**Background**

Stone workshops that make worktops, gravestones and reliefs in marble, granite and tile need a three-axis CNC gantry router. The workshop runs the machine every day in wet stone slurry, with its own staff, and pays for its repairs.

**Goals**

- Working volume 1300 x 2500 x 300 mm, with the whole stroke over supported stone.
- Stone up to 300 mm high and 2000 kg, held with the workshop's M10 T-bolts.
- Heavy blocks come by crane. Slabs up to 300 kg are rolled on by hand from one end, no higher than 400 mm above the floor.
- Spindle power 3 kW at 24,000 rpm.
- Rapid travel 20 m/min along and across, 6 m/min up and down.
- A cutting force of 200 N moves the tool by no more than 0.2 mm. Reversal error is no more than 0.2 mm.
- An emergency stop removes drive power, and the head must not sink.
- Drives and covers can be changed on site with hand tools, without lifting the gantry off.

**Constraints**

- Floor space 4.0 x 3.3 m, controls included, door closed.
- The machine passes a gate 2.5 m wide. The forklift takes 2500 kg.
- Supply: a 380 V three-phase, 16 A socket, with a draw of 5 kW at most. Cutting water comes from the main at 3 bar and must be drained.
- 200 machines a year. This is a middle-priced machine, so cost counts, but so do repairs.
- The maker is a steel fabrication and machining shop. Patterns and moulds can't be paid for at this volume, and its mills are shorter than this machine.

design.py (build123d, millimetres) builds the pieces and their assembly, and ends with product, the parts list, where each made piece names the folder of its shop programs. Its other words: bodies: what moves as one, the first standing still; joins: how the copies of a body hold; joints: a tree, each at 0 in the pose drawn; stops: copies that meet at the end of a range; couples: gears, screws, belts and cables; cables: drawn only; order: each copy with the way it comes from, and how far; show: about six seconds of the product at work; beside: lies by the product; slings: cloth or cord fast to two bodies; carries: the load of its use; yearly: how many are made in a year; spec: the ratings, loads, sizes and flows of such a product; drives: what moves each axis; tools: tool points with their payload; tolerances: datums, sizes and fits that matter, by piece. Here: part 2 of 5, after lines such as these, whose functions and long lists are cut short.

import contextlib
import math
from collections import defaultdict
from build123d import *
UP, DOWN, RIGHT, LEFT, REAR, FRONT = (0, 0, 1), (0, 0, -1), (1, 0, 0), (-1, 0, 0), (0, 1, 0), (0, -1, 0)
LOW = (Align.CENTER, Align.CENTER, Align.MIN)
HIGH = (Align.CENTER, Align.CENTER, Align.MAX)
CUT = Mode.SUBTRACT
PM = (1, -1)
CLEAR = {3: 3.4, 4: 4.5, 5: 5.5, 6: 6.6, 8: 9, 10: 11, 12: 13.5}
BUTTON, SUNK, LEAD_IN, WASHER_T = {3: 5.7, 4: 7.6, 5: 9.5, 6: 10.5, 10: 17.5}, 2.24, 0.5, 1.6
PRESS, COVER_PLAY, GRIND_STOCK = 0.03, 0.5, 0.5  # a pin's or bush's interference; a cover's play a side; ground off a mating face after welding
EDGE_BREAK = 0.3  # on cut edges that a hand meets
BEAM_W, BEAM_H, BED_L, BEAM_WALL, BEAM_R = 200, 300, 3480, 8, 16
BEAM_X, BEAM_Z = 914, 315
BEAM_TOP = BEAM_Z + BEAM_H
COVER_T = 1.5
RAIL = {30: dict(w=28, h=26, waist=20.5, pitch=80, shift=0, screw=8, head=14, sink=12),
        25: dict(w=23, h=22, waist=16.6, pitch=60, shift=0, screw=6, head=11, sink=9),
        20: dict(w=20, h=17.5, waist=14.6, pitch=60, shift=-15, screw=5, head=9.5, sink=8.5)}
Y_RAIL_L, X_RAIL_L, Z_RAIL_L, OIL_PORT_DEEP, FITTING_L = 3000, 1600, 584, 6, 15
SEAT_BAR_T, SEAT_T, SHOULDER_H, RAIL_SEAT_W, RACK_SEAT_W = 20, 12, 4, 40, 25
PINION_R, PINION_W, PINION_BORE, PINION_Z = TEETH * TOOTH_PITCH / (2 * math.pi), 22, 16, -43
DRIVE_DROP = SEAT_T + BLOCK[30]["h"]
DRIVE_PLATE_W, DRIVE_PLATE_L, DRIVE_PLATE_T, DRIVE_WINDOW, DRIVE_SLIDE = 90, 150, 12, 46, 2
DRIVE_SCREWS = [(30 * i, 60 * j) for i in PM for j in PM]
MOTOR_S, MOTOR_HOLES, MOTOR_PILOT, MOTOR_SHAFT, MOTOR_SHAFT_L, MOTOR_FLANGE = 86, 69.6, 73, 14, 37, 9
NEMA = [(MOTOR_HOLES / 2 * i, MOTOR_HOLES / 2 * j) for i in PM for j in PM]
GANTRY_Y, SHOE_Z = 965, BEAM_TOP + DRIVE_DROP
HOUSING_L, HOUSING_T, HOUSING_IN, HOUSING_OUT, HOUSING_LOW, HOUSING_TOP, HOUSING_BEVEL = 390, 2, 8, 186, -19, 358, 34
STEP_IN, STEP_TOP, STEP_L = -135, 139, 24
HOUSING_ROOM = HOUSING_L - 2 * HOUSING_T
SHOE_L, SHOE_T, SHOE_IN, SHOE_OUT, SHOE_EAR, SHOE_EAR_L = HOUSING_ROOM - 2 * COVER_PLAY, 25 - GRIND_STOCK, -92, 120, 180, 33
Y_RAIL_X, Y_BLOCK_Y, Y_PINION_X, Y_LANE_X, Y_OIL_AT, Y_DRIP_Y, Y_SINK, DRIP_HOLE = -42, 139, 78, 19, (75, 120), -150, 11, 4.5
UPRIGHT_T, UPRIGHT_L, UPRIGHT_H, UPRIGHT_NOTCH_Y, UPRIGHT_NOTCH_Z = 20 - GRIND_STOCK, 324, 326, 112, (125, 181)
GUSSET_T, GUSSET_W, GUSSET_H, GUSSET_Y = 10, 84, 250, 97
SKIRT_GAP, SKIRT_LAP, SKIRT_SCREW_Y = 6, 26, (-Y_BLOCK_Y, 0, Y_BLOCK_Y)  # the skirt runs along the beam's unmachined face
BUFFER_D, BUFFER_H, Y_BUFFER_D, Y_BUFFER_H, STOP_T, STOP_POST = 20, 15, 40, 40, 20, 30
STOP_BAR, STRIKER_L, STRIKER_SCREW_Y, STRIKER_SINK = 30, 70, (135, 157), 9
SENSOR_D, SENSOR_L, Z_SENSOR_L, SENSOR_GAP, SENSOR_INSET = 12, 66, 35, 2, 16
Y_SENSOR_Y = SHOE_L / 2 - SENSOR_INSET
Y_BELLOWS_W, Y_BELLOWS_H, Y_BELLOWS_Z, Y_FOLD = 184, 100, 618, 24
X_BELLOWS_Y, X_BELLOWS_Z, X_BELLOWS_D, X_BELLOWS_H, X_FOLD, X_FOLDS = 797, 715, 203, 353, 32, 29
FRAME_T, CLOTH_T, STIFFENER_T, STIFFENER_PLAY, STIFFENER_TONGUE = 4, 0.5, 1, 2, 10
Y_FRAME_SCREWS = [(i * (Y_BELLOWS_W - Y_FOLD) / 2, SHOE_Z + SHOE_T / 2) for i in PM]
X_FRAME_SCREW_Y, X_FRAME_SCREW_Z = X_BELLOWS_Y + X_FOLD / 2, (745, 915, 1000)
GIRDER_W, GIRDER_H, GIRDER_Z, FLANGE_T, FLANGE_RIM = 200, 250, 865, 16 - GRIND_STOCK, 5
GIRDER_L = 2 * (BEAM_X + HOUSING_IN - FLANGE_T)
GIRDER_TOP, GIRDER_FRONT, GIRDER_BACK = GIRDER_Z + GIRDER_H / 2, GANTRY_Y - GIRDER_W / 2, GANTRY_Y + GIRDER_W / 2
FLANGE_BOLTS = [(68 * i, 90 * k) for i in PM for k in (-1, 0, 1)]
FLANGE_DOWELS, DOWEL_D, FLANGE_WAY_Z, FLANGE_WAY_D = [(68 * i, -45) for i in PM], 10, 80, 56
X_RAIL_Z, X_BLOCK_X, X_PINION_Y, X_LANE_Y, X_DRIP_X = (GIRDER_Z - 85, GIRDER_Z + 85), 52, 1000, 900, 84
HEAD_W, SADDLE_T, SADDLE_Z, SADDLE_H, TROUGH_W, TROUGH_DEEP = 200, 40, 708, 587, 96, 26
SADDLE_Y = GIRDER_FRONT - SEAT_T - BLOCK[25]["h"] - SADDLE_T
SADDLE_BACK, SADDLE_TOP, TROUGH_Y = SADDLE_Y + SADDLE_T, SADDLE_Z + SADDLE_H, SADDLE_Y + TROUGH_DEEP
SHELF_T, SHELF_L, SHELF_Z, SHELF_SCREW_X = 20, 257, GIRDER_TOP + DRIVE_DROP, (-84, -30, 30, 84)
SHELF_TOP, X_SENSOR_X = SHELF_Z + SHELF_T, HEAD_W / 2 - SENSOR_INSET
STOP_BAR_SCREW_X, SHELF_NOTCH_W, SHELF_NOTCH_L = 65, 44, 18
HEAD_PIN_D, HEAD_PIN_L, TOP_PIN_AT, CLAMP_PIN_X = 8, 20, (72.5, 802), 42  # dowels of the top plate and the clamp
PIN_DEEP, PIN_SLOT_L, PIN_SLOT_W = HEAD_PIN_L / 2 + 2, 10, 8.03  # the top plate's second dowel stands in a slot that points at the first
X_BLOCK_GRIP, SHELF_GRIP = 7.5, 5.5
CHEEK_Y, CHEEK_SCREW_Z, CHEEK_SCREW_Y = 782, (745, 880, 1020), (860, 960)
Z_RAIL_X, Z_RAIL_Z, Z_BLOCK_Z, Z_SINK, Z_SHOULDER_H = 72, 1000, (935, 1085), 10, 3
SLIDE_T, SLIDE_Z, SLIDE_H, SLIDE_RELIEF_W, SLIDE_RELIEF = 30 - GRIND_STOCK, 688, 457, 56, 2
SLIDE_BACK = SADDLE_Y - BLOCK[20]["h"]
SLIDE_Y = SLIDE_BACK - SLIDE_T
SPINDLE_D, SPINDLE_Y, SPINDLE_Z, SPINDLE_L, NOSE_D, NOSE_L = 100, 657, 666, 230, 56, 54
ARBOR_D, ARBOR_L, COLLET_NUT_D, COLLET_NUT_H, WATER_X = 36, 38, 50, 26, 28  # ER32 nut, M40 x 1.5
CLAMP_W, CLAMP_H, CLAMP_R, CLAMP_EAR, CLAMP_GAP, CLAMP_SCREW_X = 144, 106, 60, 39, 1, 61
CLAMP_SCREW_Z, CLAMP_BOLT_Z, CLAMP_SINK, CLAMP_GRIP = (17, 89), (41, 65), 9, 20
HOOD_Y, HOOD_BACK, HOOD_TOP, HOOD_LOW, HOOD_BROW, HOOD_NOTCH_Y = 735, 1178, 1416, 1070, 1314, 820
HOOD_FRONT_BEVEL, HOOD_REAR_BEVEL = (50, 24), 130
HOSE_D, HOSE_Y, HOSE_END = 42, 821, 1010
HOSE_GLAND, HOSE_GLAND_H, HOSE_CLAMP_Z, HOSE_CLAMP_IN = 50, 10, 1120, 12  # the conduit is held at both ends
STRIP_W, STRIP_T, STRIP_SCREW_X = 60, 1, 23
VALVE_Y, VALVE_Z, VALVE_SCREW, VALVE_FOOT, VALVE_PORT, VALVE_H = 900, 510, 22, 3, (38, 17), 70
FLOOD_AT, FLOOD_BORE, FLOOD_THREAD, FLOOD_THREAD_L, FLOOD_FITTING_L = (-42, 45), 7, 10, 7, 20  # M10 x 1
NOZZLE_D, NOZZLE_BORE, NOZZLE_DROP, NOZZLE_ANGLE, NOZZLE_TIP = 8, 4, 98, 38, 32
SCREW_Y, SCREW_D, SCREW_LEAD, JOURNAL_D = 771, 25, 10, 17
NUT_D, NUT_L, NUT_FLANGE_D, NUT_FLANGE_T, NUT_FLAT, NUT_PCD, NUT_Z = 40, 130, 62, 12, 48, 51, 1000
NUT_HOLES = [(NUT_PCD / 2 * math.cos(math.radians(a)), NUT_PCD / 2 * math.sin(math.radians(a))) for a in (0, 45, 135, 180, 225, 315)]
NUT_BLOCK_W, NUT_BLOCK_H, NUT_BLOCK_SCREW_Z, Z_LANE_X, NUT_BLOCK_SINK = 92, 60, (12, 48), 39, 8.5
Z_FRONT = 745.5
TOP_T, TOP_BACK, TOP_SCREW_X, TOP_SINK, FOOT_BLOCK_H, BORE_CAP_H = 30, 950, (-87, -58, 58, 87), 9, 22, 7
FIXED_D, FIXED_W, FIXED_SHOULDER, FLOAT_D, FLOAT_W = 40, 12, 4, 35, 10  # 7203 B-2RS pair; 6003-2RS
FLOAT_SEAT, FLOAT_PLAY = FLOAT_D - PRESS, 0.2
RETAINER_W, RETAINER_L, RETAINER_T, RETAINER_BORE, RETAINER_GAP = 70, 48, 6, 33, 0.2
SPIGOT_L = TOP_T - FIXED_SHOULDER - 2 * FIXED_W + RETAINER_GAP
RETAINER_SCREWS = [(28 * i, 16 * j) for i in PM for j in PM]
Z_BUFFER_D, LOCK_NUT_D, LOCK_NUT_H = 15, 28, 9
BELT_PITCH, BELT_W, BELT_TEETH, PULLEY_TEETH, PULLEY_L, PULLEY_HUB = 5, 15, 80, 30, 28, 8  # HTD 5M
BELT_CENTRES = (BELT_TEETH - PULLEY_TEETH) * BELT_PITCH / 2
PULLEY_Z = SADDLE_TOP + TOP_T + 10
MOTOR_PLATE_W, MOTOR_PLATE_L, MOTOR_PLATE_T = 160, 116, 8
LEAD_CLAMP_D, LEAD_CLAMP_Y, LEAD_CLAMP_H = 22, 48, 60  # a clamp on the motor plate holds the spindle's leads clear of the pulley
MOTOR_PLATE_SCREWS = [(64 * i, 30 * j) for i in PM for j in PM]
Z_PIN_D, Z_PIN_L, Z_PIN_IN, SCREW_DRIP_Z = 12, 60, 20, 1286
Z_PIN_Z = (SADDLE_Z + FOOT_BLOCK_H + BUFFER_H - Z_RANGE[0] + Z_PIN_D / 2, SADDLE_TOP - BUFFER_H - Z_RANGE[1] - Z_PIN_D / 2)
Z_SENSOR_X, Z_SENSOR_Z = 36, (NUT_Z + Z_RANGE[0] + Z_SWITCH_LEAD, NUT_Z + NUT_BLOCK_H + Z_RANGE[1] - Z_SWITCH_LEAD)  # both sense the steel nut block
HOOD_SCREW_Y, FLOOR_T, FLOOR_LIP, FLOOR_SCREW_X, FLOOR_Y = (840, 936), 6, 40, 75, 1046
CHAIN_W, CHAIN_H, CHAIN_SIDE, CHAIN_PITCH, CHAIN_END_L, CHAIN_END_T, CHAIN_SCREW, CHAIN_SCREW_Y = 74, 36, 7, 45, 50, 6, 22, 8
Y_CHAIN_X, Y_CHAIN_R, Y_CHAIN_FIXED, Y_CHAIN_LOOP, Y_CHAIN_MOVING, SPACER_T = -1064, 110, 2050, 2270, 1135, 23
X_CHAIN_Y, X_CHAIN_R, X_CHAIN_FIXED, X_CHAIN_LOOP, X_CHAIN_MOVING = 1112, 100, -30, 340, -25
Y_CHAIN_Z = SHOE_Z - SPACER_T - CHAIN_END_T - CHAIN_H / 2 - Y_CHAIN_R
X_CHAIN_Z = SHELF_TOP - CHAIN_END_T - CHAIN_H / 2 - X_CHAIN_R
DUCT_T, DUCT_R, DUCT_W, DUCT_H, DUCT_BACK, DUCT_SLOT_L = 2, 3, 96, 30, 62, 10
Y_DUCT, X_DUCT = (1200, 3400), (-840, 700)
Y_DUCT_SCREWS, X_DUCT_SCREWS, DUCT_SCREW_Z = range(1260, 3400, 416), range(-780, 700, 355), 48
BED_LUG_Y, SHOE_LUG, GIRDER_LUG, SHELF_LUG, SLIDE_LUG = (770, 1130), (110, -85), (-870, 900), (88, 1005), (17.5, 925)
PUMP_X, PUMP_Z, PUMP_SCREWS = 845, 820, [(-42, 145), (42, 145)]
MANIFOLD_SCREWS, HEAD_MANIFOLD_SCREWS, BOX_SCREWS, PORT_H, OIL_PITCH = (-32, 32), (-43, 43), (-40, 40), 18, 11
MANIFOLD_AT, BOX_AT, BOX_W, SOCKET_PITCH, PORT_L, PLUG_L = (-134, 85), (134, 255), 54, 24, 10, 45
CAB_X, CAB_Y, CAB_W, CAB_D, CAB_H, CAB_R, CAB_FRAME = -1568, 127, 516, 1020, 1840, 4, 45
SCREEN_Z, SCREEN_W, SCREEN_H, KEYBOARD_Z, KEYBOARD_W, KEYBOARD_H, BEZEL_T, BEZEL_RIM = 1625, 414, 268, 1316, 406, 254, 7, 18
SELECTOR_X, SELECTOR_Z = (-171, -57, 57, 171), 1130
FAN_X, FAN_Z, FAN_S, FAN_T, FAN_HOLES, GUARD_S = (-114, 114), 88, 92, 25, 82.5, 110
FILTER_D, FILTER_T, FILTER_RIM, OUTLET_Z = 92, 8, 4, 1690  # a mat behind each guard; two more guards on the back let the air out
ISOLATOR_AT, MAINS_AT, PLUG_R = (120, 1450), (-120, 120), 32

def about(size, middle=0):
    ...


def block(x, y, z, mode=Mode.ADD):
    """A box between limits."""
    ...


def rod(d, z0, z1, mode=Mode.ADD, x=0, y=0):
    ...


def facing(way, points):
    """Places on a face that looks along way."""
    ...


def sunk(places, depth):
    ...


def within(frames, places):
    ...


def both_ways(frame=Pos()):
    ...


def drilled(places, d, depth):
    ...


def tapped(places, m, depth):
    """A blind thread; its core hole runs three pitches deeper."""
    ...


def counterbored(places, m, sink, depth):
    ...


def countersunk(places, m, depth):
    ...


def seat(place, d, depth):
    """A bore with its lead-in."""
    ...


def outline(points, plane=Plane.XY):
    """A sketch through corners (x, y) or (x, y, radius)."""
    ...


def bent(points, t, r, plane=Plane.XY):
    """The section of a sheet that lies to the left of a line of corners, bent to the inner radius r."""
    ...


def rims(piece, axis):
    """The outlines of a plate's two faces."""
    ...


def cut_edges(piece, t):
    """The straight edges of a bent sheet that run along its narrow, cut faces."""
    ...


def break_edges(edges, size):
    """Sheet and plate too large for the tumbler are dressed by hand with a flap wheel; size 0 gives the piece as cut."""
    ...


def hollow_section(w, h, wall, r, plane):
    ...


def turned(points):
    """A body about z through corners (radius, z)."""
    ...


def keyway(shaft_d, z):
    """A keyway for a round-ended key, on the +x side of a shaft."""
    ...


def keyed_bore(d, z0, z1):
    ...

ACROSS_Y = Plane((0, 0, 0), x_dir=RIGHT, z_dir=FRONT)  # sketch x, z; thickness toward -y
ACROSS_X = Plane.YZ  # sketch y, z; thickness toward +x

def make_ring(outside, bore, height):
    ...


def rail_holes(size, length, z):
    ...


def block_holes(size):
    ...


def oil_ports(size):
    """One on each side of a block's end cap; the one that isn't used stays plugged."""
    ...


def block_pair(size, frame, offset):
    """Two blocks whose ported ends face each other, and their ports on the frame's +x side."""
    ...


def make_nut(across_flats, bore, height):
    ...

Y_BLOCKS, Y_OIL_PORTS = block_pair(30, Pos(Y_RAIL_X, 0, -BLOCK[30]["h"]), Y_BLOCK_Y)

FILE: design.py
Y_BLOCK_SCREWS = sunk(within(Y_BLOCKS, block_holes(30)), -SHOE_T)
SPACER_Y = Y_CHAIN_MOVING + CHAIN_SCREW_Y - GANTRY_Y
SPACER_SCREWS = [(-Y_CHAIN_X - BEAM_X + i * CHAIN_SCREW, -SPACER_Y, SHOE_T) for i in PM]
STRIKERS = both_ways(Pos(Y_LANE_X, 0, 0))
STRIKER_SCREWS = facing(DOWN, [(0, y, 0) for y in STRIKER_SCREW_Y])
SKIRT_SCREWS = facing(LEFT, [(SHOE_IN, y, SHOE_T / 2) for y in SKIRT_SCREW_Y])


def make_shoe(edge_break=EDGE_BREAK):
    ear = SHOE_L / 2 - SHOE_EAR_L
    half = [(Y_PINION_X - DRIVE_WINDOW, DRIVE_WINDOW, 9), (SHOE_OUT, DRIVE_WINDOW, 4), (SHOE_OUT, ear, 9), (SHOE_EAR, ear, 4), (SHOE_EAR, SHOE_L / 2, 4), (SHOE_IN, SHOE_L / 2, 4)]
    with BuildPart() as shoe:
        extrude(outline(half + [(x, -y, r) for x, y, r in half[::-1]]), SHOE_T)
        break_edges(rims(shoe, Axis.Z), edge_break)
        with BuildSketch():
            with Locations(*[(Y_PINION_X + x, y) for x, y in DRIVE_SCREWS]):
                SlotCenterToCenter(2 * DRIVE_SLIDE, CLEAR[8])  # sets the mesh
        extrude(amount=SHOE_T, mode=CUT)
        counterbored(Y_BLOCK_SCREWS, 10, Y_SINK, SHOE_T)
        drilled(facing(UP, [(Y_LANE_X, j * Y_SENSOR_Y, SHOE_T) for j in PM]), SENSOR_D, SHOE_T)
        drilled(within(STRIKERS, STRIKER_SCREWS), 8, SHOE_T)
        drilled([Pos(Y_OIL_AT[0], j * Y_OIL_AT[1], SHOE_T) for j in PM], CLEAR[6], SHOE_T)  # oil lines to the blocks
        drilled([Pos(Y_PINION_X - PINION_R, Y_DRIP_Y, SHOE_T)], DRIP_HOLE, SHOE_T)  # oil line to the rack
        drilled([Pos(*SHOE_LUG, SHOE_T)], 6, SHOE_T)
        drilled(facing(UP, SPACER_SCREWS), CLEAR[6], SHOE_T)
        for j in PM:
            tapped(facing((0, j, 0), [(x, j * SHOE_L / 2, z - SHOE_Z) for x, z in Y_FRAME_SCREWS]), 5, 12)
        tapped(SKIRT_SCREWS, 5, 12)
    return shoe.part


def make_striker():
    """Hangs under the shoe's end and meets the buffer together with it; the limit switch reaches through it."""
    with BuildPart() as bar:
        block(about(STOP_BAR), (SHOE_L / 2 - STRIKER_L, SHOE_L / 2), (-STOP_BAR, 0))
        counterbored(sunk(STRIKER_SCREWS, -STOP_BAR), 8, STRIKER_SINK, STOP_BAR)
        drilled([Pos(0, Y_SENSOR_Y, 0)], SENSOR_D + 2, STOP_BAR)
    return bar.part


def make_skirt():
    """Closes the guides toward the table from bellows to bellows, and laps over the beam's inner face."""
    x, top = -BEAM_W / 2 - SKIRT_GAP, 2 * SKIRT_GAP - DRIVE_DROP
    with BuildPart() as skirt:
        extrude(bent([(x, -DRIVE_DROP - SKIRT_LAP), (x, top + x - SHOE_IN), (SHOE_IN, top), (SHOE_IN, SHOE_T)], COVER_T, COVER_T, ACROSS_Y), SHOE_L / 2, both=True)
        drilled(sunk(SKIRT_SCREWS, -COVER_T), CLEAR[5], COVER_T)
    return skirt.part


UPRIGHT_Z = SHOE_Z + SHOE_T
GIRDER_ON_UPRIGHT = GIRDER_Z - UPRIGHT_Z


def make_upright(edge_break=EDGE_BREAK):
    """Stands on the shoe; the girder's flange lies against x = 0."""
    low, high = UPRIGHT_NOTCH_Z
    half = [(UPRIGHT_L / 2, 0), (UPRIGHT_L / 2, low), (UPRIGHT_NOTCH_Y, low, 10), (UPRIGHT_NOTCH_Y, high, 10), (UPRIGHT_L / 2, high), (UPRIGHT_L / 2, UPRIGHT_H)]
    with BuildPart() as upright:
        extrude(outline(half + [(-p[0], *p[1:]) for p in half[::-1]], ACROSS_X), UPRIGHT_T)
        break_edges(rims(upright, Axis.X), edge_break)

        def outside(points):
            return facing(RIGHT, [(UPRIGHT_T, y, z) for y, z in points])

        drilled(outside((y, GIRDER_ON_UPRIGHT + z) for y, z in FLANGE_BOLTS), CLEAR[12], UPRIGHT_T)
        for place in facing(LEFT, [(0, y, GIRDER_ON_UPRIGHT + z) for y, z in FLANGE_DOWELS]):
            seat(place, DOWEL_D, UPRIGHT_T)
        drilled(outside([(0, GIRDER_ON_UPRIGHT + FLANGE_WAY_Z)]), FLANGE_WAY_D, UPRIGHT_T)
        drilled(outside((j * (GANTRY_Y - X_FRAME_SCREW_Y), z - UPRIGHT_Z) for j in PM for z in X_FRAME_SCREW_Z), 5, UPRIGHT_T)
        for (y, z), screws in ((BOX_AT, BOX_SCREWS), (MANIFOLD_AT, MANIFOLD_SCREWS)):
            drilled(outside((y, z + step) for step in screws), 4, UPRIGHT_T)
    return upright.part


def make_gusset():
    with BuildPart() as gusset:
        extrude(outline([(8, 0), (GUSSET_W, 0), (GUSSET_W, 20), (16, GUSSET_H), (0, GUSSET_H), (0, 8)], ACROSS_Y), GUSSET_T / 2, both=True)
    return gusset.part


X_DUCT_Z = X_CHAIN_Z - X_CHAIN_R - CHAIN_H / 2 - CHAIN_END_T - DUCT_T
Y_DUCT_Z = Y_CHAIN_Z - Y_CHAIN_R - CHAIN_H / 2 - CHAIN_END_T - DUCT_T


def make_girder():
    with BuildPart() as girder:
        extrude(hollow_section(GIRDER_W, GIRDER_H, BEAM_WALL, BEAM_R, ACROSS_X), GIRDER_L / 2, both=True)
        drilled(facing(REAR, [(x, GIRDER_W / 2, X_DUCT_Z + DUCT_SCREW_Z - GIRDER_Z) for x in X_DUCT_SCREWS]), 6, BEAM_WALL)
        drilled(facing(REAR, [(PUMP_X + x, GIRDER_W / 2, PUMP_Z + z - GIRDER_Z) for x, z in PUMP_SCREWS]), 6, BEAM_WALL)
        drilled(facing(REAR, [(GIRDER_LUG[0], GIRDER_W / 2, GIRDER_LUG[1] - GIRDER_Z)]), 6, BEAM_WALL)
    return girder.part


def make_girder_flange():
    with BuildPart() as plate:
        with BuildSketch(ACROSS_X):
            RectangleRounded(GIRDER_W + 2 * FLANGE_RIM, GIRDER_H + 2 * FLANGE_RIM, BEAM_R)
            with Locations((0, FLANGE_WAY_Z)):
                Circle(FLANGE_WAY_D / 2, mode=CUT)
        extrude(amount=-FLANGE_T)
        drilled(facing(RIGHT, [(0, y, z) for y, z in FLANGE_BOLTS]), 12, FLANGE_T)
        for place in facing(RIGHT, [(0, y, z) for y, z in FLANGE_DOWELS]):
            seat(place, DOWEL_D - PRESS, FLANGE_T)
    return plate.part


HOUSING_WRAP = [(HOUSING_OUT, HOUSING_LOW), (HOUSING_OUT, HOUSING_TOP - HOUSING_BEVEL), (HOUSING_OUT - HOUSING_BEVEL, HOUSING_TOP), (HOUSING_IN, HOUSING_TOP)]
HOUSING_STEP = [(HOUSING_IN, HOUSING_TOP - HOUSING_T), (HOUSING_IN, STEP_TOP), (STEP_IN + HOUSING_BEVEL, STEP_TOP), (STEP_IN, STEP_TOP - HOUSING_BEVEL), (STEP_IN, HOUSING_LOW)]


def make_housing_wall(edge_break=EDGE_BREAK):
    t, tunnel = HOUSING_T, Y_BELLOWS_W / 2 - Y_FOLD
    edge = [HOUSING_WRAP[0], *[(*p, 2 * t) for p in HOUSING_WRAP[1:3]], HOUSING_WRAP[3], (*HOUSING_STEP[1], t), *[(*p, 2 * t) for p in HOUSING_STEP[2:4]], HOUSING_STEP[4]]
    with BuildPart() as wall:
        extrude(outline(edge + [(-tunnel, HOUSING_LOW), (-tunnel, SHOE_T), (tunnel, SHOE_T), (tunnel, HOUSING_LOW)], ACROSS_Y), t / 2, both=True)
        drilled(facing(REAR, [(x, t / 2, z - SHOE_Z) for x, z in Y_FRAME_SCREWS]), CLEAR[5], t)
        break_edges(rims(wall, Axis.Y), edge_break)
    return wall.part


def make_housing_wrap(edge_break=EDGE_BREAK):
    with BuildPart() as wrap:
        extrude(bent(HOUSING_WRAP, HOUSING_T, HOUSING_T, ACROSS_Y), HOUSING_ROOM / 2, both=True)
        break_edges(cut_edges(wrap, HOUSING_T), edge_break)
    return wrap.part


def make_housing_step():
    with BuildPart() as step:
        extrude(bent(HOUSING_STEP, HOUSING_T, HOUSING_T, ACROSS_Y), STEP_L / 2, both=True)
    return step.part


def y_band(outer, inner):
    """The section over a side beam, between two distances in from the bellows' crest."""
    def arch(inset):
        w, h = Y_BELLOWS_W / 2 - inset, Y_BELLOWS_H - inset
        return [(w, 0), (w, h), (-w, h), (-w, 0)]
    return arch(outer) + arch(inner)[::-1]


def x_band(outer, inner):
    """The section over the girder's front and top."""
    def hook(inset):
        return [(inset, 0), (inset, X_BELLOWS_H - inset), (X_BELLOWS_D, X_BELLOWS_H - inset)]
    return hook(outer) + hook(inner)[::-1]


def y_stiffener():
    """Stands on the beam and straddles the rail, which keeps it clear of stop and rack."""
    w, foot, roof, half = Y_BELLOWS_W / 2, BEAM_TOP - Y_BELLOWS_Z, Y_BELLOWS_H - Y_FOLD, RAIL[30]["w"] / 2 + STIFFENER_PLAY
    top, inner, outer = foot + SEAT_T + RAIL[30]["h"] + STIFFENER_PLAY, Y_RAIL_X - half, Y_RAIL_X + half
    low = top - RAIL[30]["h"] / 2
    return [(w, foot), (w, Y_BELLOWS_H), (-w, Y_BELLOWS_H), (-w, foot), (Y_FOLD - w, foot), (Y_FOLD - w, low), (inner, low), (inner, top), (outer, top), (outer, low),
            (outer + STIFFENER_TONGUE, low), (outer + STIFFENER_TONGUE, roof), (w - Y_FOLD, roof), (w - Y_FOLD, foot)]


def x_stiffener():
    """Stands on the girder with two feet; the rear one hooks behind the rack."""
    foot, roof, hook = GIRDER_TOP - X_BELLOWS_Z, X_BELLOWS_H - X_FOLD, X_BELLOWS_D - STIFFENER_TONGUE
    lane = X_LANE_Y - STOP_T / 2 - STIFFENER_PLAY - X_BELLOWS_Y
    return [(0, 0), (0, X_BELLOWS_H), (X_BELLOWS_D, X_BELLOWS_H), (X_BELLOWS_D, foot), (hook, foot), (hook, roof), (lane, roof), (lane, foot), (X_FOLD, foot), (X_FOLD, 0)]


def make_bellows(band, stiffener, fold, folds, length, plane):
    """Cloth on a stiffener in every fold, its middle on the plane; the folds grow shallower as they open."""
    pitch = (length - STIFFENER_T) / folds
    run = (pitch - STIFFENER_T) / 2
    depth, ply = math.sqrt(fold ** 2 - run ** 2), CLOTH_T * fold / run
    starts = [plane.offset(k * pitch - length / 2) for k in range(folds + 1)]
    with BuildPart() as pleat:
        loft([outline(band(inset, inset + ply), plane.offset(STIFFENER_T + k * run)) for k, inset in enumerate((0, depth - ply, 0))], ruled=True)
    with BuildPart() as bellows:
        extrude([outline(stiffener if 0 < k < folds else band(0, fold), start) for k, start in enumerate(starts)], STIFFENER_T)
        with Locations(*[start.origin for start in starts[:-1]]):
            add(pleat.part)
    return bellows.part


def make_y_frame():
    with BuildPart() as frame:
        extrude(outline(y_band(0, Y_FOLD), ACROSS_Y), FRAME_T)
        countersunk(facing(FRONT, [(x, -FRAME_T, z - Y_BELLOWS_Z) for x, z in Y_FRAME_SCREWS]), 5, FRAME_T)
    return frame.part


def make_x_frame(side=1, edge_break=EDGE_BREAK):
    with BuildPart() as frame:
        extrude(outline(x_band(0, X_FOLD), ACROSS_X), -side * FRAME_T)
        countersunk(facing((-side, 0, 0), [(-side * FRAME_T, X_FOLD / 2, z - X_BELLOWS_Z) for z in X_FRAME_SCREW_Z]), 5, FRAME_T)
        break_edges(rims(frame, Axis.X), edge_break)
    return frame.part


def make_left_x_frame(edge_break=EDGE_BREAK):
    return make_x_frame(-1, edge_break)


def make_duct(span, screws, fixed_end, chain_off, edge_break):
    """The tray of a cable chain, along y; its back lies against x = 0."""
    with BuildPart() as duct:
        extrude(bent([(0, DUCT_BACK), (0, 0), (DUCT_W, 0), (DUCT_W, DUCT_H)], DUCT_T, DUCT_R, ACROSS_Y.offset(-span[0])), span[0] - span[1])
        break_edges(cut_edges(duct, DUCT_T), edge_break)
        with BuildSketch(ACROSS_X):
            with Locations(*[(y, DUCT_SCREW_Z) for y in screws]):
                SlotOverall(DUCT_SLOT_L, CLEAR[6])  # takes up the error in pitch of the beam's threads
        extrude(amount=DUCT_T, mode=CUT)
        drilled(facing(DOWN, [(chain_off + i * CHAIN_SCREW, fixed_end, 0) for i in PM]), CLEAR[6], DUCT_T)
    return duct.part


def make_y_duct(edge_break=EDGE_BREAK):
    return make_duct((Y_DUCT[0] - Y_DUCT[1], 0), [Y_DUCT[0] - y for y in Y_DUCT_SCREWS], Y_DUCT[0] - Y_CHAIN_FIXED - CHAIN_SCREW_Y, -Y_CHAIN_X - BEAM_X - BEAM_W / 2, edge_break)


def make_x_duct(edge_break=EDGE_BREAK):
    return make_duct((X_DUCT[0] - X_DUCT[1], 0), [X_DUCT[0] - x for x in X_DUCT_SCREWS], X_DUCT[0] - X_CHAIN_FIXED - CHAIN_SCREW_Y, X_CHAIN_Y - GIRDER_BACK, edge_break)


def make_chain_spacer():
    with BuildPart() as spacer:
        Box(60, 25, SPACER_T, align=HIGH)
        drilled(facing(UP, [(i * CHAIN_SCREW, 0, 0) for i in PM]), CLEAR[6], SPACER_T)
    return spacer.part


def make_chain(lower, radius, upper):
    """A loop about the x axis; both runs leave toward -y."""
    length = lower + math.pi * radius + upper
    count = round(length / CHAIN_PITCH)

    def joint(s):
        turn = min(max(s - lower, 0) / radius, math.pi)
        return Vector(min(s - lower, 0) - max(s - lower - math.pi * radius, 0) + radius * math.sin(turn), -radius * math.cos(turn))

    joints = [joint(length * k / count) for k in range(count + 1)]
    links = [Location((a + b) / 2, (0, 0, math.degrees(math.atan2(b.Y - a.Y, b.X - a.X)))) for a, b in zip(joints, joints[1:])]
    with BuildSketch() as side:
        with Locations(*links):
            RectangleRounded(length / count - 8, CHAIN_H - 0.4, 5)
        with Locations(*joints[1:-1]):
            Circle(12)
    with BuildSketch() as bars:
        with Locations(*within(links, [Pos(0, k * (CHAIN_H / 2 - 2.5)) for k in PM])):
            Rectangle(16, 3)
    with BuildPart() as chain:
        extrude([ACROSS_X.offset(x) * face for x in (-CHAIN_W / 2, CHAIN_W / 2 - CHAIN_SIDE) for face in side.faces()], CHAIN_SIDE, dir=RIGHT)
        extrude([ACROSS_X.offset(CHAIN_SIDE - CHAIN_W / 2) * face for face in bars.faces()], CHAIN_W - 2 * CHAIN_SIDE, dir=RIGHT)
    return chain.part


def make_chain_end():
    """A clevis round the last link, its base below."""
    with BuildPart() as end:
        block(about(CHAIN_W + 4), (-4, CHAIN_END_L - 4), (-CHAIN_H / 2 - CHAIN_END_T, CHAIN_H / 2 - 6))
        block(about(CHAIN_W), (-4, CHAIN_END_L), (-CHAIN_H / 2, CHAIN_H), CUT)
        drilled(facing(DOWN, [(i * CHAIN_SCREW, CHAIN_SCREW_Y, -CHAIN_H / 2 - CHAIN_END_T) for i in PM]), 6, CHAIN_END_T)
    return end.part


def make_oil_pump():
    """Its back plate lies against y = 0."""
    with BuildPart() as pump:
        block(about(100), (0, 3), (90, 155))
        with BuildSketch():
            with Locations((0, 43)):
                RectangleRounded(100, 80, 14)
        extrude(amount=125)
        block(about(60), (3, 70), (125, 170))
        rod(22, 125, 137, x=-38, y=62)
        drilled(facing(REAR, [(x, 3, z) for x, z in PUMP_SCREWS]), CLEAR[6], 3)
    return pump.part


SOCKETS = [(i * SOCKET_PITCH / 2, j * SOCKET_PITCH) for i in PM for j in (-1, 0, 1)]


def make_port_block(screws, width, ports, port_d):
    """A distributor for oil or for sensor leads: a bar along y with its ports on top."""
    with BuildPart() as bar:
        block(about(width), (screws[0] - 6, screws[1] + 6), (0, PORT_H))
        with Locations(*[(x, y, PORT_H) for x, y in ports]):
            Cylinder(port_d / 2, PORT_L, align=LOW)
        drilled(facing(UP, [(0, y, PORT_H) for y in screws]), CLEAR[4], PORT_H)
    return bar.part


def make_manifold(screws, count):
    return make_port_block(screws, 16, [(0, (k - (count - 1) / 2) * OIL_PITCH) for k in range(count)], 8)


def make_fitting(across_flats, thread, thread_l, length, bore):
    """Joins a tube to a tapped port, whose face lies on z = 0."""
    with BuildPart() as fitting:
        add(make_nut(across_flats, bore, 5))
        rod(across_flats - 1, 5, length)
        rod(thread, -thread_l, 0)
        rod(bore, -thread_l, length, CUT)
    return fitting.part


def make_grease_nipple():
    with BuildPart() as nipple:
        add(make_nut(7, 2, 3))
        turned([(1, -5), (3, -5), (3, 3), (2.2, 4.5), (3.25, 6.5), (3.25, 7.5), (2, 9.5), (1, 9.5)])
    return nipple.part


VALVE_SCREWS = [Pos(0, j * VALVE_SCREW, VALVE_FOOT) for j in PM]


def make_water_valve():
    """Its foot lies on z = 0; the shop's hose goes on at -x, and the water leaves at +x."""
    reach, height = VALVE_PORT
    with BuildPart() as valve:
        block(about(30), about(2 * VALVE_SCREW + 16), (0, VALVE_FOOT))
        block(about(40), about(26), (VALVE_FOOT, 30))
        rod(28, 30, VALVE_H)  # coil
        with Locations(Location((0, 0, height), (0, 90, 0))):
            Cylinder(7, 2 * reach)
        drilled(facing(LEFT, [(-reach, 0, height)]) + facing(RIGHT, [(reach, 0, height)]), FLOOD_BORE, reach - 10)
        drilled(VALVE_SCREWS, CLEAR[6], VALVE_FOOT)
    return valve.part


# ---------------------------------------------------------------- head

ON_FRONT = Rot(90, 0, 0)  # stands a guide on a face that looks to the front
X_PAIRS = [block_pair(25, Pos(0, GIRDER_FRONT - SEAT_T, z) * ON_FRONT * Rot(0, 0, 90), X_BLOCK_X) for z in X_RAIL_Z]
X_BLOCKS, X_OIL_PORTS = [lower + upper for lower, upper in zip(*X_PAIRS)]
Z_RAILS = [Pos(i * Z_RAIL_X, SADDLE_Y, Z_RAIL_Z) * ON_FRONT for i in PM]
Z_BLOCKS = [Pos(i * Z_RAIL_X, SADDLE_Y, z) * ON_FRONT for z in Z_BLOCK_Z for i in PM]
Z_NIPPLES = [place * port for place, port in zip(Z_BLOCKS, 2 * oil_ports(20))]  # they point out at the slide's sides
Z_SENSORS = facing(REAR, [(Z_SENSOR_X, TROUGH_Y, z) for z in Z_SENSOR_Z])
SADDLE, SHELF, SLIDE = Pos(0, SADDLE_Y, SADDLE_Z), Pos(0, SADDLE_BACK, SHELF_Z), Pos(0, SLIDE_Y, SLIDE_Z)
TOP, FOOT_BLOCK, NUT_BLOCK, CLAMP = Pos(0, SCREW_Y, SADDLE_TOP), Pos(0, SCREW_Y, SADDLE_Z), Pos(0, SCREW_Y, NUT_Z), Pos(0, SPINDLE_Y, SLIDE_Z)
SHELF_SCREWS = facing(FRONT, [(x, SADDLE_BACK, SHELF_Z + SHELF_T / 2) for x in SHELF_SCREW_X])
TOP_SCREWS = facing(UP, [(x, SADDLE_Y + SADDLE_T / 2, SADDLE_TOP) for x in TOP_SCREW_X])
TOP_PINS = [Pos(i * TOP_PIN_AT[0], TOP_PIN_AT[1], SADDLE_TOP) for i in PM]
FOOT_BLOCK_SCREWS = facing(REAR, [(i * Z_LANE_X, TROUGH_Y, SADDLE_Z + FOOT_BLOCK_H / 2) for i in PM])
NUT_BLOCK_SCREWS = facing(FRONT, [(i * Z_LANE_X, SLIDE_BACK, NUT_Z + z) for i in PM for z in NUT_BLOCK_SCREW_Z])
STRIP_SCREWS = facing(FRONT, [(i * STRIP_SCREW_X, Z_FRONT, z) for z in (SADDLE_Z + FOOT_BLOCK_H / 2, SADDLE_TOP + TOP_T / 2) for i in PM])
CLAMP_BOLTS = facing(FRONT, [(i * CLAMP_SCREW_X, SLIDE_Y, SLIDE_Z + z) for i in PM for z in CLAMP_BOLT_Z])
CLAMP_PIN, HOSE_CLAMP = [Pos(x, SLIDE_Y, z) * ON_FRONT for x, z in ((CLAMP_PIN_X, SLIDE_Z + CLAMP_H / 2), (0, HOSE_CLAMP_Z))]
FLOOD_IN, FLOOD_OUT = Pos(*FLOOD_AT, CLAMP_H), Pos(*FLOOD_AT, 0) * Rot(0, 0, math.degrees(math.atan2(-FLOOD_AT[1], -FLOOD_AT[0]))) * Rot(180, 0, 0)
Z_PINS = facing(REAR, [(i * Z_LANE_X, SLIDE_BACK, z) for z in Z_PIN_Z for i in PM])
FLOOR_SCREWS = facing(UP, [(i * FLOOR_SCREW_X, FLOOR_Y + 12, SHELF_TOP) for i in PM])
HEAD_MANIFOLD, HEAD_BOX = Pos(0, 850, SHELF_TOP) * Rot(0, 0, 90), Pos(55, 1116, SHELF_TOP + FLOOR_T)
X_DRIP = (X_DRIP_X, X_PINION_Y - PINION_R)
SHELF_EARTHS = [Pos(i * SHELF_LUG[0], SHELF_LUG[1], SHELF_TOP) * Rot(0, 0, 90) for i in PM]
SLIDE_EARTH = Location(Plane((SLIDE_LUG[0], SLIDE_Y, SLIDE_LUG[1]), x_dir=UP, z_dir=FRONT))
STOP_BAR_AT = Pos(0, X_LANE_Y, SHELF_Z)
STOP_BAR_SCREWS, X_SENSORS = [[STOP_BAR_AT * Pos(i * x, 0, 0) for i in PM] for x in (STOP_BAR_SCREW_X, X_SENSOR_X)]


def cheek_screws(side):
    saddle = [(SADDLE_Y + SADDLE_T / 2, z) for z in CHEEK_SCREW_Z]
    return facing((side, 0, 0), [(side * HEAD_W / 2, y, z) for y, z in saddle + [(y, SHELF_Z + SHELF_T / 2) for y in CHEEK_SCREW_Y]])


def hood_screws(side):
    return facing((side, 0, 0), [(side * HEAD_W / 2, y, SADDLE_TOP + TOP_T / 2) for y in HOOD_SCREW_Y])


def seen_from(frame, places):
    return within([frame.inverse()], places)


Z_DATUM = Z_RAIL_X - RAIL[20]["w"] / 2

def make_saddle():
    """Of steel, as aluminium would give up to 0.13 at the tool."""
    with BuildPart() as saddle:
        block(about(HEAD_W), (0, SADDLE_T), (0, SADDLE_H))
        block(about(2 * Z_DATUM), (-Z_SHOULDER_H, 0), (0, SADDLE_H))  # datum shoulders of the Z rails
        block(about(TROUGH_W), (-Z_SHOULDER_H, TROUGH_DEEP), (0, SADDLE_H), CUT)
        counterbored(sunk(seen_from(SADDLE, within(X_BLOCKS, block_holes(25))), -SADDLE_T), 6, SADDLE_T - X_BLOCK_GRIP, SADDLE_T)
        counterbored(sunk(seen_from(SADDLE, SHELF_SCREWS), -SADDLE_T), 8, SADDLE_T - SHELF_GRIP, SADDLE_T)
        tapped(seen_from(SADDLE, within(Z_RAILS, rail_holes(20, Z_RAIL_L, 0))), 5, 13)
        tapped(seen_from(SADDLE, TOP_SCREWS), 8, 17)
        for place in seen_from(SADDLE, TOP_PINS):
            seat(place, HEAD_PIN_D - PRESS, PIN_DEEP)
        tapped(seen_from(SADDLE, cheek_screws(1)[:3] + cheek_screws(-1)[:3]), 5, 14)
        drilled(sunk(seen_from(SADDLE, FOOT_BLOCK_SCREWS), TROUGH_DEEP - SADDLE_T), CLEAR[6], SADDLE_T)
        drilled(sunk(seen_from(SADDLE, Z_SENSORS), TROUGH_DEEP - SADDLE_T), SENSOR_D, SADDLE_T)
        drilled(facing(REAR, [(0, SADDLE_T, SCREW_DRIP_Z - SADDLE_Z)]), DRIP_HOLE, SADDLE_T)  # oil line to the ball screw
    return saddle.part


def make_shelf():
    """The X drive slides out of it to the rear; the notch in front passes the blocks' oil lines and the lower Z switch's lead."""
    middle, notch = X_PINION_Y - SADDLE_BACK, SHELF_NOTCH_W / 2
    half = [(notch, SHELF_NOTCH_L, 9), (notch, 0), (HEAD_W / 2, 0), (HEAD_W / 2, SHELF_L), (DRIVE_WINDOW, SHELF_L), (DRIVE_WINDOW, middle - DRIVE_WINDOW, 9)]
    with BuildPart() as shelf:
        extrude(outline(half + [(-p[0], *p[1:]) for p in half[::-1]]), SHELF_T)
        with BuildSketch():
            with Locations(*[(y, middle + x) for x, y in DRIVE_SCREWS]):
                SlotCenterToCenter(2 * DRIVE_SLIDE, CLEAR[8], rotation=90)
        extrude(amount=SHELF_T, mode=CUT)
        tapped(seen_from(SHELF, SHELF_SCREWS), 8, 17)
        tapped(seen_from(SHELF, cheek_screws(1)[3:] + cheek_screws(-1)[3:]), 5, 14)
        drilled(seen_from(SHELF, FLOOR_SCREWS + SHELF_EARTHS), 6, SHELF_T)
        drilled(sunk(seen_from(SHELF, X_SENSORS), -SHELF_T), SENSOR_D, SHELF_T)
        drilled(sunk(seen_from(SHELF, STOP_BAR_SCREWS), -SHELF_T), CLEAR[8], SHELF_T)
        drilled(seen_from(SHELF, [Pos(*X_DRIP, SHELF_TOP)]), DRIP_HOLE, SHELF_T)
        drilled(seen_from(SHELF, [HEAD_MANIFOLD * Pos(0, y, 0) for y in HEAD_MANIFOLD_SCREWS]), 4, SHELF_T)
    return shelf.part


def make_stop_bar():
    """Hangs under the shelf and meets the buffers with its ends; the limit switches reach through it."""
    with BuildPart() as bar:
        Box(HEAD_W, STOP_BAR, STOP_BAR, align=HIGH)
        drilled(seen_from(STOP_BAR_AT, STOP_BAR_SCREWS), 8, STOP_BAR)
        drilled(seen_from(STOP_BAR_AT, X_SENSORS), SENSOR_D + 2, STOP_BAR)
    return bar.part


def make_cheek(side=1, edge_break=EDGE_BREAK):
    """Ties the shelf to the saddle and carries the bellows."""
    front, low = CHEEK_Y - X_BELLOWS_Y, X_BELLOWS_H - X_FOLD
    shape = [(front, 0), (X_FOLD, 0), (X_FOLD, low - 25), (X_FOLD + 25, low), (X_BELLOWS_D, low), (X_BELLOWS_D, X_BELLOWS_H), (front, X_BELLOWS_H)]
    with BuildPart() as cheek:
        extrude(outline(shape, ACROSS_X), side * FRAME_T)
        countersunk(sunk(seen_from(Pos(side * HEAD_W / 2, X_BELLOWS_Y, X_BELLOWS_Z), cheek_screws(side)), -FRAME_T), 5, FRAME_T)
        break_edges(rims(cheek, Axis.X), edge_break)
    return cheek.part


def make_left_cheek(edge_break=EDGE_BREAK):
    return make_cheek(-1, edge_break)


TOP_PIN_HOLE, TOP_PIN_SLOT = seen_from(TOP, TOP_PINS)


def make_top_plate():
    front, back, notch = Z_FRONT - SCREW_Y, TOP_BACK - SCREW_Y, BELT_CENTRES - DRIVE_WINDOW - 3
    half = [(HEAD_W / 2, front), (HEAD_W / 2, back), (DRIVE_WINDOW, back), (DRIVE_WINDOW, notch, 9)]
    with BuildPart() as plate:
        extrude(outline(half + [(-p[0], *p[1:]) for p in half[::-1]]), TOP_T)
        seat(Pos(0, 0, TOP_T), FIXED_D, TOP_T - FIXED_SHOULDER)
        rod(RETAINER_BORE + 1, 0, TOP_T, CUT)
        counterbored(sunk(seen_from(TOP, TOP_SCREWS), -TOP_T), 8, TOP_SINK, TOP_T)
        tapped(facing(UP, [(x, y, TOP_T) for x, y in RETAINER_SCREWS]), 5, 12)
        drilled(facing(UP, [(x, BELT_CENTRES + y, TOP_T) for x, y in MOTOR_PLATE_SCREWS]), 6, TOP_T)
        seat(TOP_PIN_HOLE * Rot(180, 0, 0), HEAD_PIN_D, PIN_DEEP)
        with BuildSketch(Plane(TOP_PIN_SLOT)):
            SlotOverall(PIN_SLOT_L, PIN_SLOT_W)
        extrude(amount=PIN_DEEP, mode=CUT)
        chamfer(plate.edges(Select.LAST).group_by(Axis.Z)[0], LEAD_IN)
        tapped(facing(DOWN, [(i * Z_LANE_X, 0, 0) for i in PM]), 4, 10)
        tapped(seen_from(TOP, STRIP_SCREWS[2:]), 4, 7)
        tapped(seen_from(TOP, hood_screws(1) + hood_screws(-1)), 5, 12)
    return plate.part


def make_retainer():
    """Its spigot clamps the outer rings of the fixed bearings before its face can seat."""
    with BuildPart() as retainer:
        with BuildSketch():
            RectangleRounded(RETAINER_W, RETAINER_L, 5)
        extrude(amount=RETAINER_T)
        rod(FIXED_D - 0.1, -SPIGOT_L, 0)
        rod(RETAINER_BORE, -TOP_T, RETAINER_T, CUT)
        drilled(facing(UP, [(x, y, RETAINER_T) for x, y in RETAINER_SCREWS]), CLEAR[5], RETAINER_T)
    return retainer.part


def make_foot_block():
    with BuildPart() as support:
        block(about(TROUGH_W - 0.2), (Z_FRONT - SCREW_Y, TROUGH_Y - SCREW_Y), (0, FOOT_BLOCK_H))
        seat(Pos(0, 0, FOOT_BLOCK_H), FLOAT_SEAT, FOOT_BLOCK_H)
        tapped(seen_from(FOOT_BLOCK, FOOT_BLOCK_SCREWS), 6, 13)
        tapped(seen_from(FOOT_BLOCK, STRIP_SCREWS[:2]), 4, 7)
        tapped(facing(UP, [(i * Z_LANE_X, 0, FOOT_BLOCK_H) for i in PM]), 4, 10)
    return support.part


def make_bore_cap():
    """Shuts the foot block from below."""
    r = FLOAT_D / 2
    with BuildPart() as cap:
        turned([(0, 0), (r, 0), (r, BORE_CAP_H - 1), (r - 1, BORE_CAP_H), (r - 2, BORE_CAP_H), (r - 2, 2), (0, 2)])
    return cap.part


def make_nut_block():
    """Its two feet straddle the dust strip."""
    front = SLIDE_BACK - SCREW_Y
    with BuildPart() as housing:
        block(about(NUT_BLOCK_W), (front, TROUGH_Y - SCREW_Y - SENSOR_GAP), (0, NUT_BLOCK_H))
        block(about(STRIP_W + 3), (front, Z_FRONT + 1 - SCREW_Y), (0, NUT_BLOCK_H), CUT)
        seat(Rot(180, 0, 0), NUT_D, NUT_BLOCK_H)
        tapped(facing(DOWN, [(x, y, 0) for x, y in NUT_HOLES]), 6, 15)
        tapped(seen_from(NUT_BLOCK, NUT_BLOCK_SCREWS), 6, 16)
    return housing.part


FIXED_Z, FLOAT_Z = SADDLE_TOP + FIXED_SHOULDER, SADDLE_Z + FOOT_BLOCK_H - FLOAT_W - 2
SCREW_KEY_Z = PULLEY_Z + PULLEY_L / 2


def make_ball_screw():
    """The shoulder for the fixed bearings lies on z = 0; the lower journal slides in its bearing as the saddle warms."""
    j, r, s, slip = JOURNAL_D / 2, SCREW_D / 2, MOTOR_SHAFT / 2 - 0.01, JOURNAL_D / 2 - 0.01
    low, shoulder, pulley = FLOAT_Z - FLOAT_PLAY - FIXED_Z, FLOAT_Z + FLOAT_W + FLOAT_PLAY - FIXED_Z, PULLEY_Z - FIXED_Z
    groove = [(slip, low - 1.1), (8.1, low - 1.1), (8.1, low), (slip, low)]
    with BuildPart() as screw:
        turned([(0, low - 4), (slip - LEAD_IN, low - 4), (slip, low - 4 + LEAD_IN), *groove, (slip, shoulder), (r - 1.5, shoulder), (r, shoulder + 1.5),
                (r, -1), (r - 1, 0), (j, 0), (j, pulley), (s, pulley), (s, pulley + PULLEY_L - 1), (s - 1, pulley + PULLEY_L), (0, pulley + PULLEY_L)])
        keyway(MOTOR_SHAFT, SCREW_KEY_Z - FIXED_Z)
    return screw.part


def make_ball_nut():
    """Two nuts, preloaded by the spacer between them; the flange seats on z = 0."""
    with BuildPart() as nut:
        rod(NUT_FLANGE_D, -NUT_FLANGE_T, 0)
        block(about(NUT_FLANGE_D), about(NUT_FLAT), (-NUT_FLANGE_T, 0), Mode.INTERSECT)
        r, top = NUT_D / 2 - 0.01, NUT_L - NUT_FLANGE_T
        turned([(0, 0), (r, 0), (r, 62), (r - 1, 62), (r - 1, 67), (r, 67), (r, top - 1), (r - 1, top), (0, top)])
        rod(SCREW_D + 0.1, -NUT_FLANGE_T, top, CUT)
        drilled(facing(UP, [(x, y, 0) for x, y in NUT_HOLES]), CLEAR[6], NUT_FLANGE_T)
    return nut.part


def make_lock_nut():
    with BuildPart() as nut:
        turned([(JOURNAL_D / 2, 0), (12, 0), (LOCK_NUT_D / 2, 2), (LOCK_NUT_D / 2, LOCK_NUT_H), (JOURNAL_D / 2, LOCK_NUT_H)])
        with PolarLocations(LOCK_NUT_D / 2, 4):
            Box(4, 4, 2 * LOCK_NUT_H, align=LOW, mode=CUT)
    return nut.part


def make_circlip():
    with BuildPart() as clip:
        add(make_ring(21, 16.2, 1))
        block((0, 12), about(3), (0, 1), CUT)
    return clip.part


PULLEY_R = PULLEY_TEETH * BELT_PITCH / (2 * math.pi)
BELT_LAND, BELT_BACK = 0.57, 1.17


def make_pulley():
    tips = PULLEY_R - BELT_LAND
    with BuildPart() as pulley:
        rod(33, 0, PULLEY_HUB)
        with BuildSketch(Plane.XY.offset(PULLEY_HUB)):
            Circle(tips)
            with PolarLocations(tips - 0.6, PULLEY_TEETH):
                Circle(1.55, mode=CUT)
        extrude(amount=PULLEY_L - PULLEY_HUB)
        rod(51, PULLEY_HUB, PULLEY_HUB + 1.5)
        rod(51, PULLEY_L - 1.5, PULLEY_L)
        keyed_bore(MOTOR_SHAFT, 0, PULLEY_L)
        drilled(facing(REAR, [(0, 16.5, PULLEY_HUB / 2)]), 5, 10.5)
    return pulley.part


def make_belt():
    with BuildPart() as belt:
        with BuildSketch():
            SlotCenterToCenter(BELT_CENTRES, 2 * (PULLEY_R + BELT_BACK), rotation=90)
            SlotCenterToCenter(BELT_CENTRES, 2 * (PULLEY_R - BELT_LAND), rotation=90, mode=CUT)
        extrude(amount=BELT_W / 2, both=True)
    return belt.part


LEAD_CLAMP = Pos(0, LEAD_CLAMP_Y, MOTOR_PLATE_T)


def make_motor_plate():
    with BuildPart() as plate:
        with BuildSketch():
            RectangleRounded(MOTOR_PLATE_W, MOTOR_PLATE_L, 6)
            with Locations(*MOTOR_PLATE_SCREWS):
                SlotCenterToCenter(2 * DRIVE_SLIDE, CLEAR[6], rotation=90, mode=CUT)  # tightens the belt
        extrude(amount=MOTOR_PLATE_T)
        seat(Rot(180, 0, 0), MOTOR_PILOT, MOTOR_PLATE_T)
        drilled(facing(DOWN, [(x, y, 0) for x, y in NEMA]), 6, MOTOR_PLATE_T)
        drilled([LEAD_CLAMP], 8, MOTOR_PLATE_T)
    return plate.part


def make_dust_strip(edge_break=EDGE_BREAK):
    with BuildPart() as strip:
        block(about(STRIP_W), (-STRIP_T, 0), (0, SADDLE_H + TOP_T))
        drilled(sunk(seen_from(Pos(0, Z_FRONT, SADDLE_Z), STRIP_SCREWS), -STRIP_T), CLEAR[4], STRIP_T)
        break_edges(rims(strip, Axis.Y), edge_break)
    return strip.part


def make_slide():
    """Of steel, as the tool hangs 440 below the lower blocks."""
    with BuildPart() as slide:
        block(about(HEAD_W), (0, SLIDE_T), (0, SLIDE_H))
        chamfer(slide.edges(), EDGE_BREAK)
        block(about(SLIDE_RELIEF_W), (SLIDE_T - SLIDE_RELIEF, SLIDE_T), (0, SLIDE_H), CUT)  # clears the dust strip's screws
        counterbored(sunk(seen_from(SLIDE, within(Z_BLOCKS, block_holes(20))), -SLIDE_T), 5, Z_SINK, SLIDE_T)
        counterbored(sunk(seen_from(SLIDE, NUT_BLOCK_SCREWS), -SLIDE_T), 6, NUT_BLOCK_SINK, SLIDE_T)
        chamfer(slide.faces().sort_by(Axis.Y)[0].edges().filter_by(GeomType.CIRCLE), EDGE_BREAK)
        drilled(seen_from(SLIDE, CLAMP_BOLTS), 8, SLIDE_T)
        seat(SLIDE.inverse() * CLAMP_PIN, HEAD_PIN_D - PRESS, PIN_DEEP)
        tapped(seen_from(SLIDE, [SLIDE_EARTH]), 6, 12)
        tapped(seen_from(SLIDE, [HOSE_CLAMP]), 8, HOSE_CLAMP_IN + 2)
        drilled(seen_from(SLIDE, Z_PINS), Z_PIN_D - PRESS, Z_PIN_IN + 2)
    return slide.part


CLAMP_SCREWS = facing(FRONT, [(i * CLAMP_SCREW_X, 0, z) for i in PM for z in CLAMP_SCREW_Z])


def make_clamp_base():
    """Swings on its dowel, within the play of its bolts, to set the spindle square."""
    back = SLIDE_Y - SPINDLE_Y
    with BuildPart() as base:
        block(about(CLAMP_W), (CLAMP_GAP, back), (0, CLAMP_H))
        rod(SPINDLE_D, 0, CLAMP_H, CUT)
        counterbored(sunk(seen_from(CLAMP, CLAMP_BOLTS), CLAMP_GAP - back), 8, back - CLAMP_GAP - CLAMP_GRIP, back)
        tapped(sunk(CLAMP_SCREWS, CLAMP_GAP), 8, 18)
        seat(CLAMP.inverse() * CLAMP_PIN * Rot(180, 0, 0), HEAD_PIN_D, PIN_DEEP)
        drilled([FLOOD_IN], FLOOD_BORE, CLAMP_H)
        drilled([FLOOD_IN, FLOOD_OUT], FLOOD_THREAD, FLOOD_THREAD_L + 2)
        drilled([FLOOD_IN, FLOOD_OUT], FLOOD_THREAD - 1, FLOOD_THREAD_L + 5)
    return base.part


def make_clamp_cap():
    with BuildPart() as cap:
        with BuildSketch() as section:
            Circle(CLAMP_R)
            Rectangle(CLAMP_W, 2 * CLAMP_EAR)
            fillet(section.vertices().filter_by(lambda v: abs(v.X) < CLAMP_R and v.Y < 0), 11)
            with Locations((0, -CLAMP_GAP)):
                Rectangle(CLAMP_W, CLAMP_W, align=(Align.CENTER, Align.MIN), mode=CUT)
            Circle(SPINDLE_D / 2, mode=CUT)
        extrude(amount=CLAMP_H)
        counterbored(sunk(CLAMP_SCREWS, -CLAMP_EAR), 8, CLAMP_SINK, CLAMP_EAR)
        drilled(sunk(seen_from(CLAMP, CLAMP_BOLTS), SPINDLE_Y - SLIDE_Y - CLAMP_EAR), CLEAR[8], CLAMP_EAR)  # a key reaches the base's bolts with the spindle clamped
    return cap.part


NOZZLE_END = Pos(0, 0, NOZZLE_DROP) * Rot(0, NOZZLE_ANGLE, 0) * Pos(0, 0, NOZZLE_TIP)


def make_nozzle():
    """Leaves its port along +z, and is bent toward +x to aim at the tool's tip."""
    with BuildLine() as path:
        FilletPolyline((0, 0, 0), (0, 0, NOZZLE_DROP), NOZZLE_END.position, radius=3 * NOZZLE_D)
    with BuildPart() as nozzle:
        add(make_fitting(14, FLOOD_THREAD, FLOOD_THREAD_L, 12, NOZZLE_BORE))
        with BuildSketch():
            Circle(NOZZLE_D / 2)
            Circle(NOZZLE_BORE / 2, mode=CUT)
        sweep(path=path.wire())
    return nozzle.part


def make_hose_clamp(d, reach, deep):
    """On a stud in a plate, whose face lies on z = 0."""
    r = d / 2
    with BuildPart() as clamp:
        with BuildSketch(ACROSS_Y):
            with Locations((0, reach)):
                Circle(r + 4)
                Rectangle(d + 30, 6)
                Circle(r, mode=CUT)
        extrude(amount=10, both=True)
        rod(13, reach - r - 14, reach - r - 2)
        rod(8, -deep, reach - r - 14)
    return clamp.part


def make_hose_gland():
    r = HOSE_GLAND / 2
    with BuildPart() as gland:
        turned([(HOSE_D / 2, -12), (r, -12), (r, 0), (r + 3, 0), (r + 3, 4), (r, 6), (r, HOSE_GLAND_H), (HOSE_D / 2, HOSE_GLAND_H)])
    return gland.part


def make_spindle():
    """The body's lower edge lies on z = 0."""
    r = SPINDLE_D / 2
    with BuildPart() as body:
        turned([(ARBOR_D / 2 + 0.05, -NOSE_L), (NOSE_D / 2, -NOSE_L), (r - 3, -4), (r - 3, 0), (r, 0), (r, SPINDLE_L - 2), (r - 2, SPINDLE_L), (0, SPINDLE_L), (0, SPINDLE_L - 20),
                (ARBOR_D / 2 + 0.05, SPINDLE_L - 20), (ARBOR_D / 2 + 0.05, 170), (27.4, 170), (27.4, 40), (ARBOR_D / 2 + 0.05, 40)])
        rod(22, SPINDLE_L, SPINDLE_L + 10)  # power plug
        for i in PM:
            rod(13, SPINDLE_L, SPINDLE_L + 10, x=i * WATER_X)  # water in and out
    return body.part


def make_spindle_shaft():
    r, end = ARBOR_D / 2, -NOSE_L - ARBOR_L - 18
    with BuildPart() as shaft:
        turned([(16, end), (20, end), (20, end + 18), (r, end + 18), (r, 40.1), (27, 40.1), (27, 169.9), (r, 169.9), (r, SPINDLE_L - 21), (0, SPINDLE_L - 21), (0, end + 34), (11.5, end + 34)])
    return shaft.part


def make_collet_nut():
    """With its collet for a 10 mm shank; the nut's face lies on z = 0."""
    r = COLLET_NUT_D / 2
    with BuildPart() as nut:
        turned([(5, 0), (r - 3, 0), (r, 3), (r, COLLET_NUT_H), (20, COLLET_NUT_H), (20, 7), (16, 7), (11.6, 40), (5, 40)])
        with PolarLocations(r, 6):
            Box(5, 6, 12, align=LOW, mode=CUT)
    return nut.part


HOOD = Pos(0, HOOD_Y, HOOD_LOW)
HOOD_W = HEAD_W + 2 * COVER_PLAY
HOOD_WRAP = [(y - HOOD_Y, z - HOOD_LOW) for y, z in (
    (HOOD_BACK, HOOD_LOW), (HOOD_BACK, HOOD_TOP - HOOD_REAR_BEVEL), (HOOD_BACK - HOOD_REAR_BEVEL, HOOD_TOP),
    (HOOD_Y + HOOD_FRONT_BEVEL[0], HOOD_TOP), (HOOD_Y, HOOD_TOP - HOOD_FRONT_BEVEL[1]), (HOOD_Y, HOOD_BROW))]
HOOD_REAR_SCREWS = facing(REAR, [(i * FLOOR_SCREW_X, HOOD_BACK - COVER_T, SHELF_TOP + FLOOR_LIP - 10) for i in PM])


def make_hood_wrap():
    with BuildPart() as wrap:
        extrude(bent(HOOD_WRAP, COVER_T, COVER_T, ACROSS_X), HOOD_W / 2, both=True)
        drilled(facing(UP, [(0, HOSE_Y - HOOD_Y, HOOD_TOP - HOOD_LOW)]), HOSE_GLAND + 0.5, COVER_T)
        drilled(sunk(seen_from(HOOD, HOOD_REAR_SCREWS), -COVER_T), CLEAR[5], COVER_T)
    return wrap.part


def make_hood_side(edge_break=EDGE_BREAK):
    notch = HOOD_NOTCH_Y - HOOD_Y
    with BuildPart() as side:
        extrude(outline([HOOD_WRAP[0], *[(*p, 2 * COVER_T) for p in HOOD_WRAP[1:-1]], HOOD_WRAP[-1], (notch, HOOD_BROW - HOOD_LOW, 3), (notch, 0)], ACROSS_X), COVER_T / 2, both=True)
        drilled(facing(RIGHT, [(COVER_T / 2, y - HOOD_Y, SADDLE_TOP + TOP_T / 2 - HOOD_LOW) for y in HOOD_SCREW_Y]), CLEAR[5], COVER_T)
        break_edges(rims(side, Axis.X), edge_break)
    return side.part


HEAD_FLOOR = Pos(0, FLOOR_Y, SHELF_TOP)
HEAD_WAY_X = X_CHAIN_MOVING - 45
X_CHAIN_SCREWS = facing(UP, [(X_CHAIN_MOVING + CHAIN_SCREW_Y, X_CHAIN_Y + i * CHAIN_SCREW, SHELF_TOP) for i in PM])


def make_head_floor():
    back = HOOD_BACK - COVER_T - FLOOR_Y
    with BuildPart() as floor:
        extrude(bent([(0, 0), (back, 0), (back, FLOOR_LIP)], FLOOR_T, FLOOR_T, ACROSS_X), HEAD_W / 2 - 1, both=True)
        with BuildSketch():
            with Locations((HEAD_WAY_X, X_CHAIN_Y - FLOOR_Y)):
                RectangleRounded(44, 66, 8)
        extrude(amount=FLOOR_T, mode=CUT)
        drilled(sunk(seen_from(HEAD_FLOOR, FLOOR_SCREWS + X_CHAIN_SCREWS), -FLOOR_T), CLEAR[6], FLOOR_T)
        drilled(seen_from(HEAD_FLOOR, HOOD_REAR_SCREWS), 5, FLOOR_T)
        drilled(seen_from(HEAD_FLOOR, [HEAD_BOX * Pos(0, y, 0) for y in BOX_SCREWS]), 4, FLOOR_T)
    return floor.part


def make_grommet(hole, bore, lip):
    """Its groove takes a sheet between z = -1.5 and 0."""
    r = hole / 2
    with BuildPart() as grommet:
        turned([(bore / 2, 2), (r + 2, 2), (r + 2, 0), (r, 0), (r, -COVER_T), (r + lip, -COVER_T), (r, -COVER_T - 2), (bore / 2, -COVER_T - 2)])
    return grommet.part


# ---------------------------------------------------------------- cabinet

def on_front(points, y=0):
    """Places on the cabinet's front: x to the right, y up."""
    return [Pos(x, y, z) * ON_FRONT for x, z in points]


def corners(width, height):
    return [Pos(i * width / 2, j * height / 2) for i in PM for j in PM]


def on_side(points):
    return facing(RIGHT, [(CAB_W / 2, y, z) for y, z in points])


SCREEN, KEYBOARD = on_front([(0, SCREEN_Z), (0, KEYBOARD_Z)])
FANS = on_front((x, FAN_Z) for x in FAN_X)
OUTLETS = facing(REAR, [(x, CAB_D, OUTLET_Z) for x in FAN_X])
SELECTORS = on_front((x, SELECTOR_Z) for x in SELECTOR_X)
SCREEN_SCREWS, KEYBOARD_SCREWS = corners(SCREEN_W - BEZEL_RIM, SCREEN_H - BEZEL_RIM), corners(KEYBOARD_W - BEZEL_RIM, KEYBOARD_H - BEZEL_RIM)
ISOLATOR, MAINS_GLAND = facing(REAR, [(x, CAB_D, z) for x, z in (ISOLATOR_AT, MAINS_AT)])
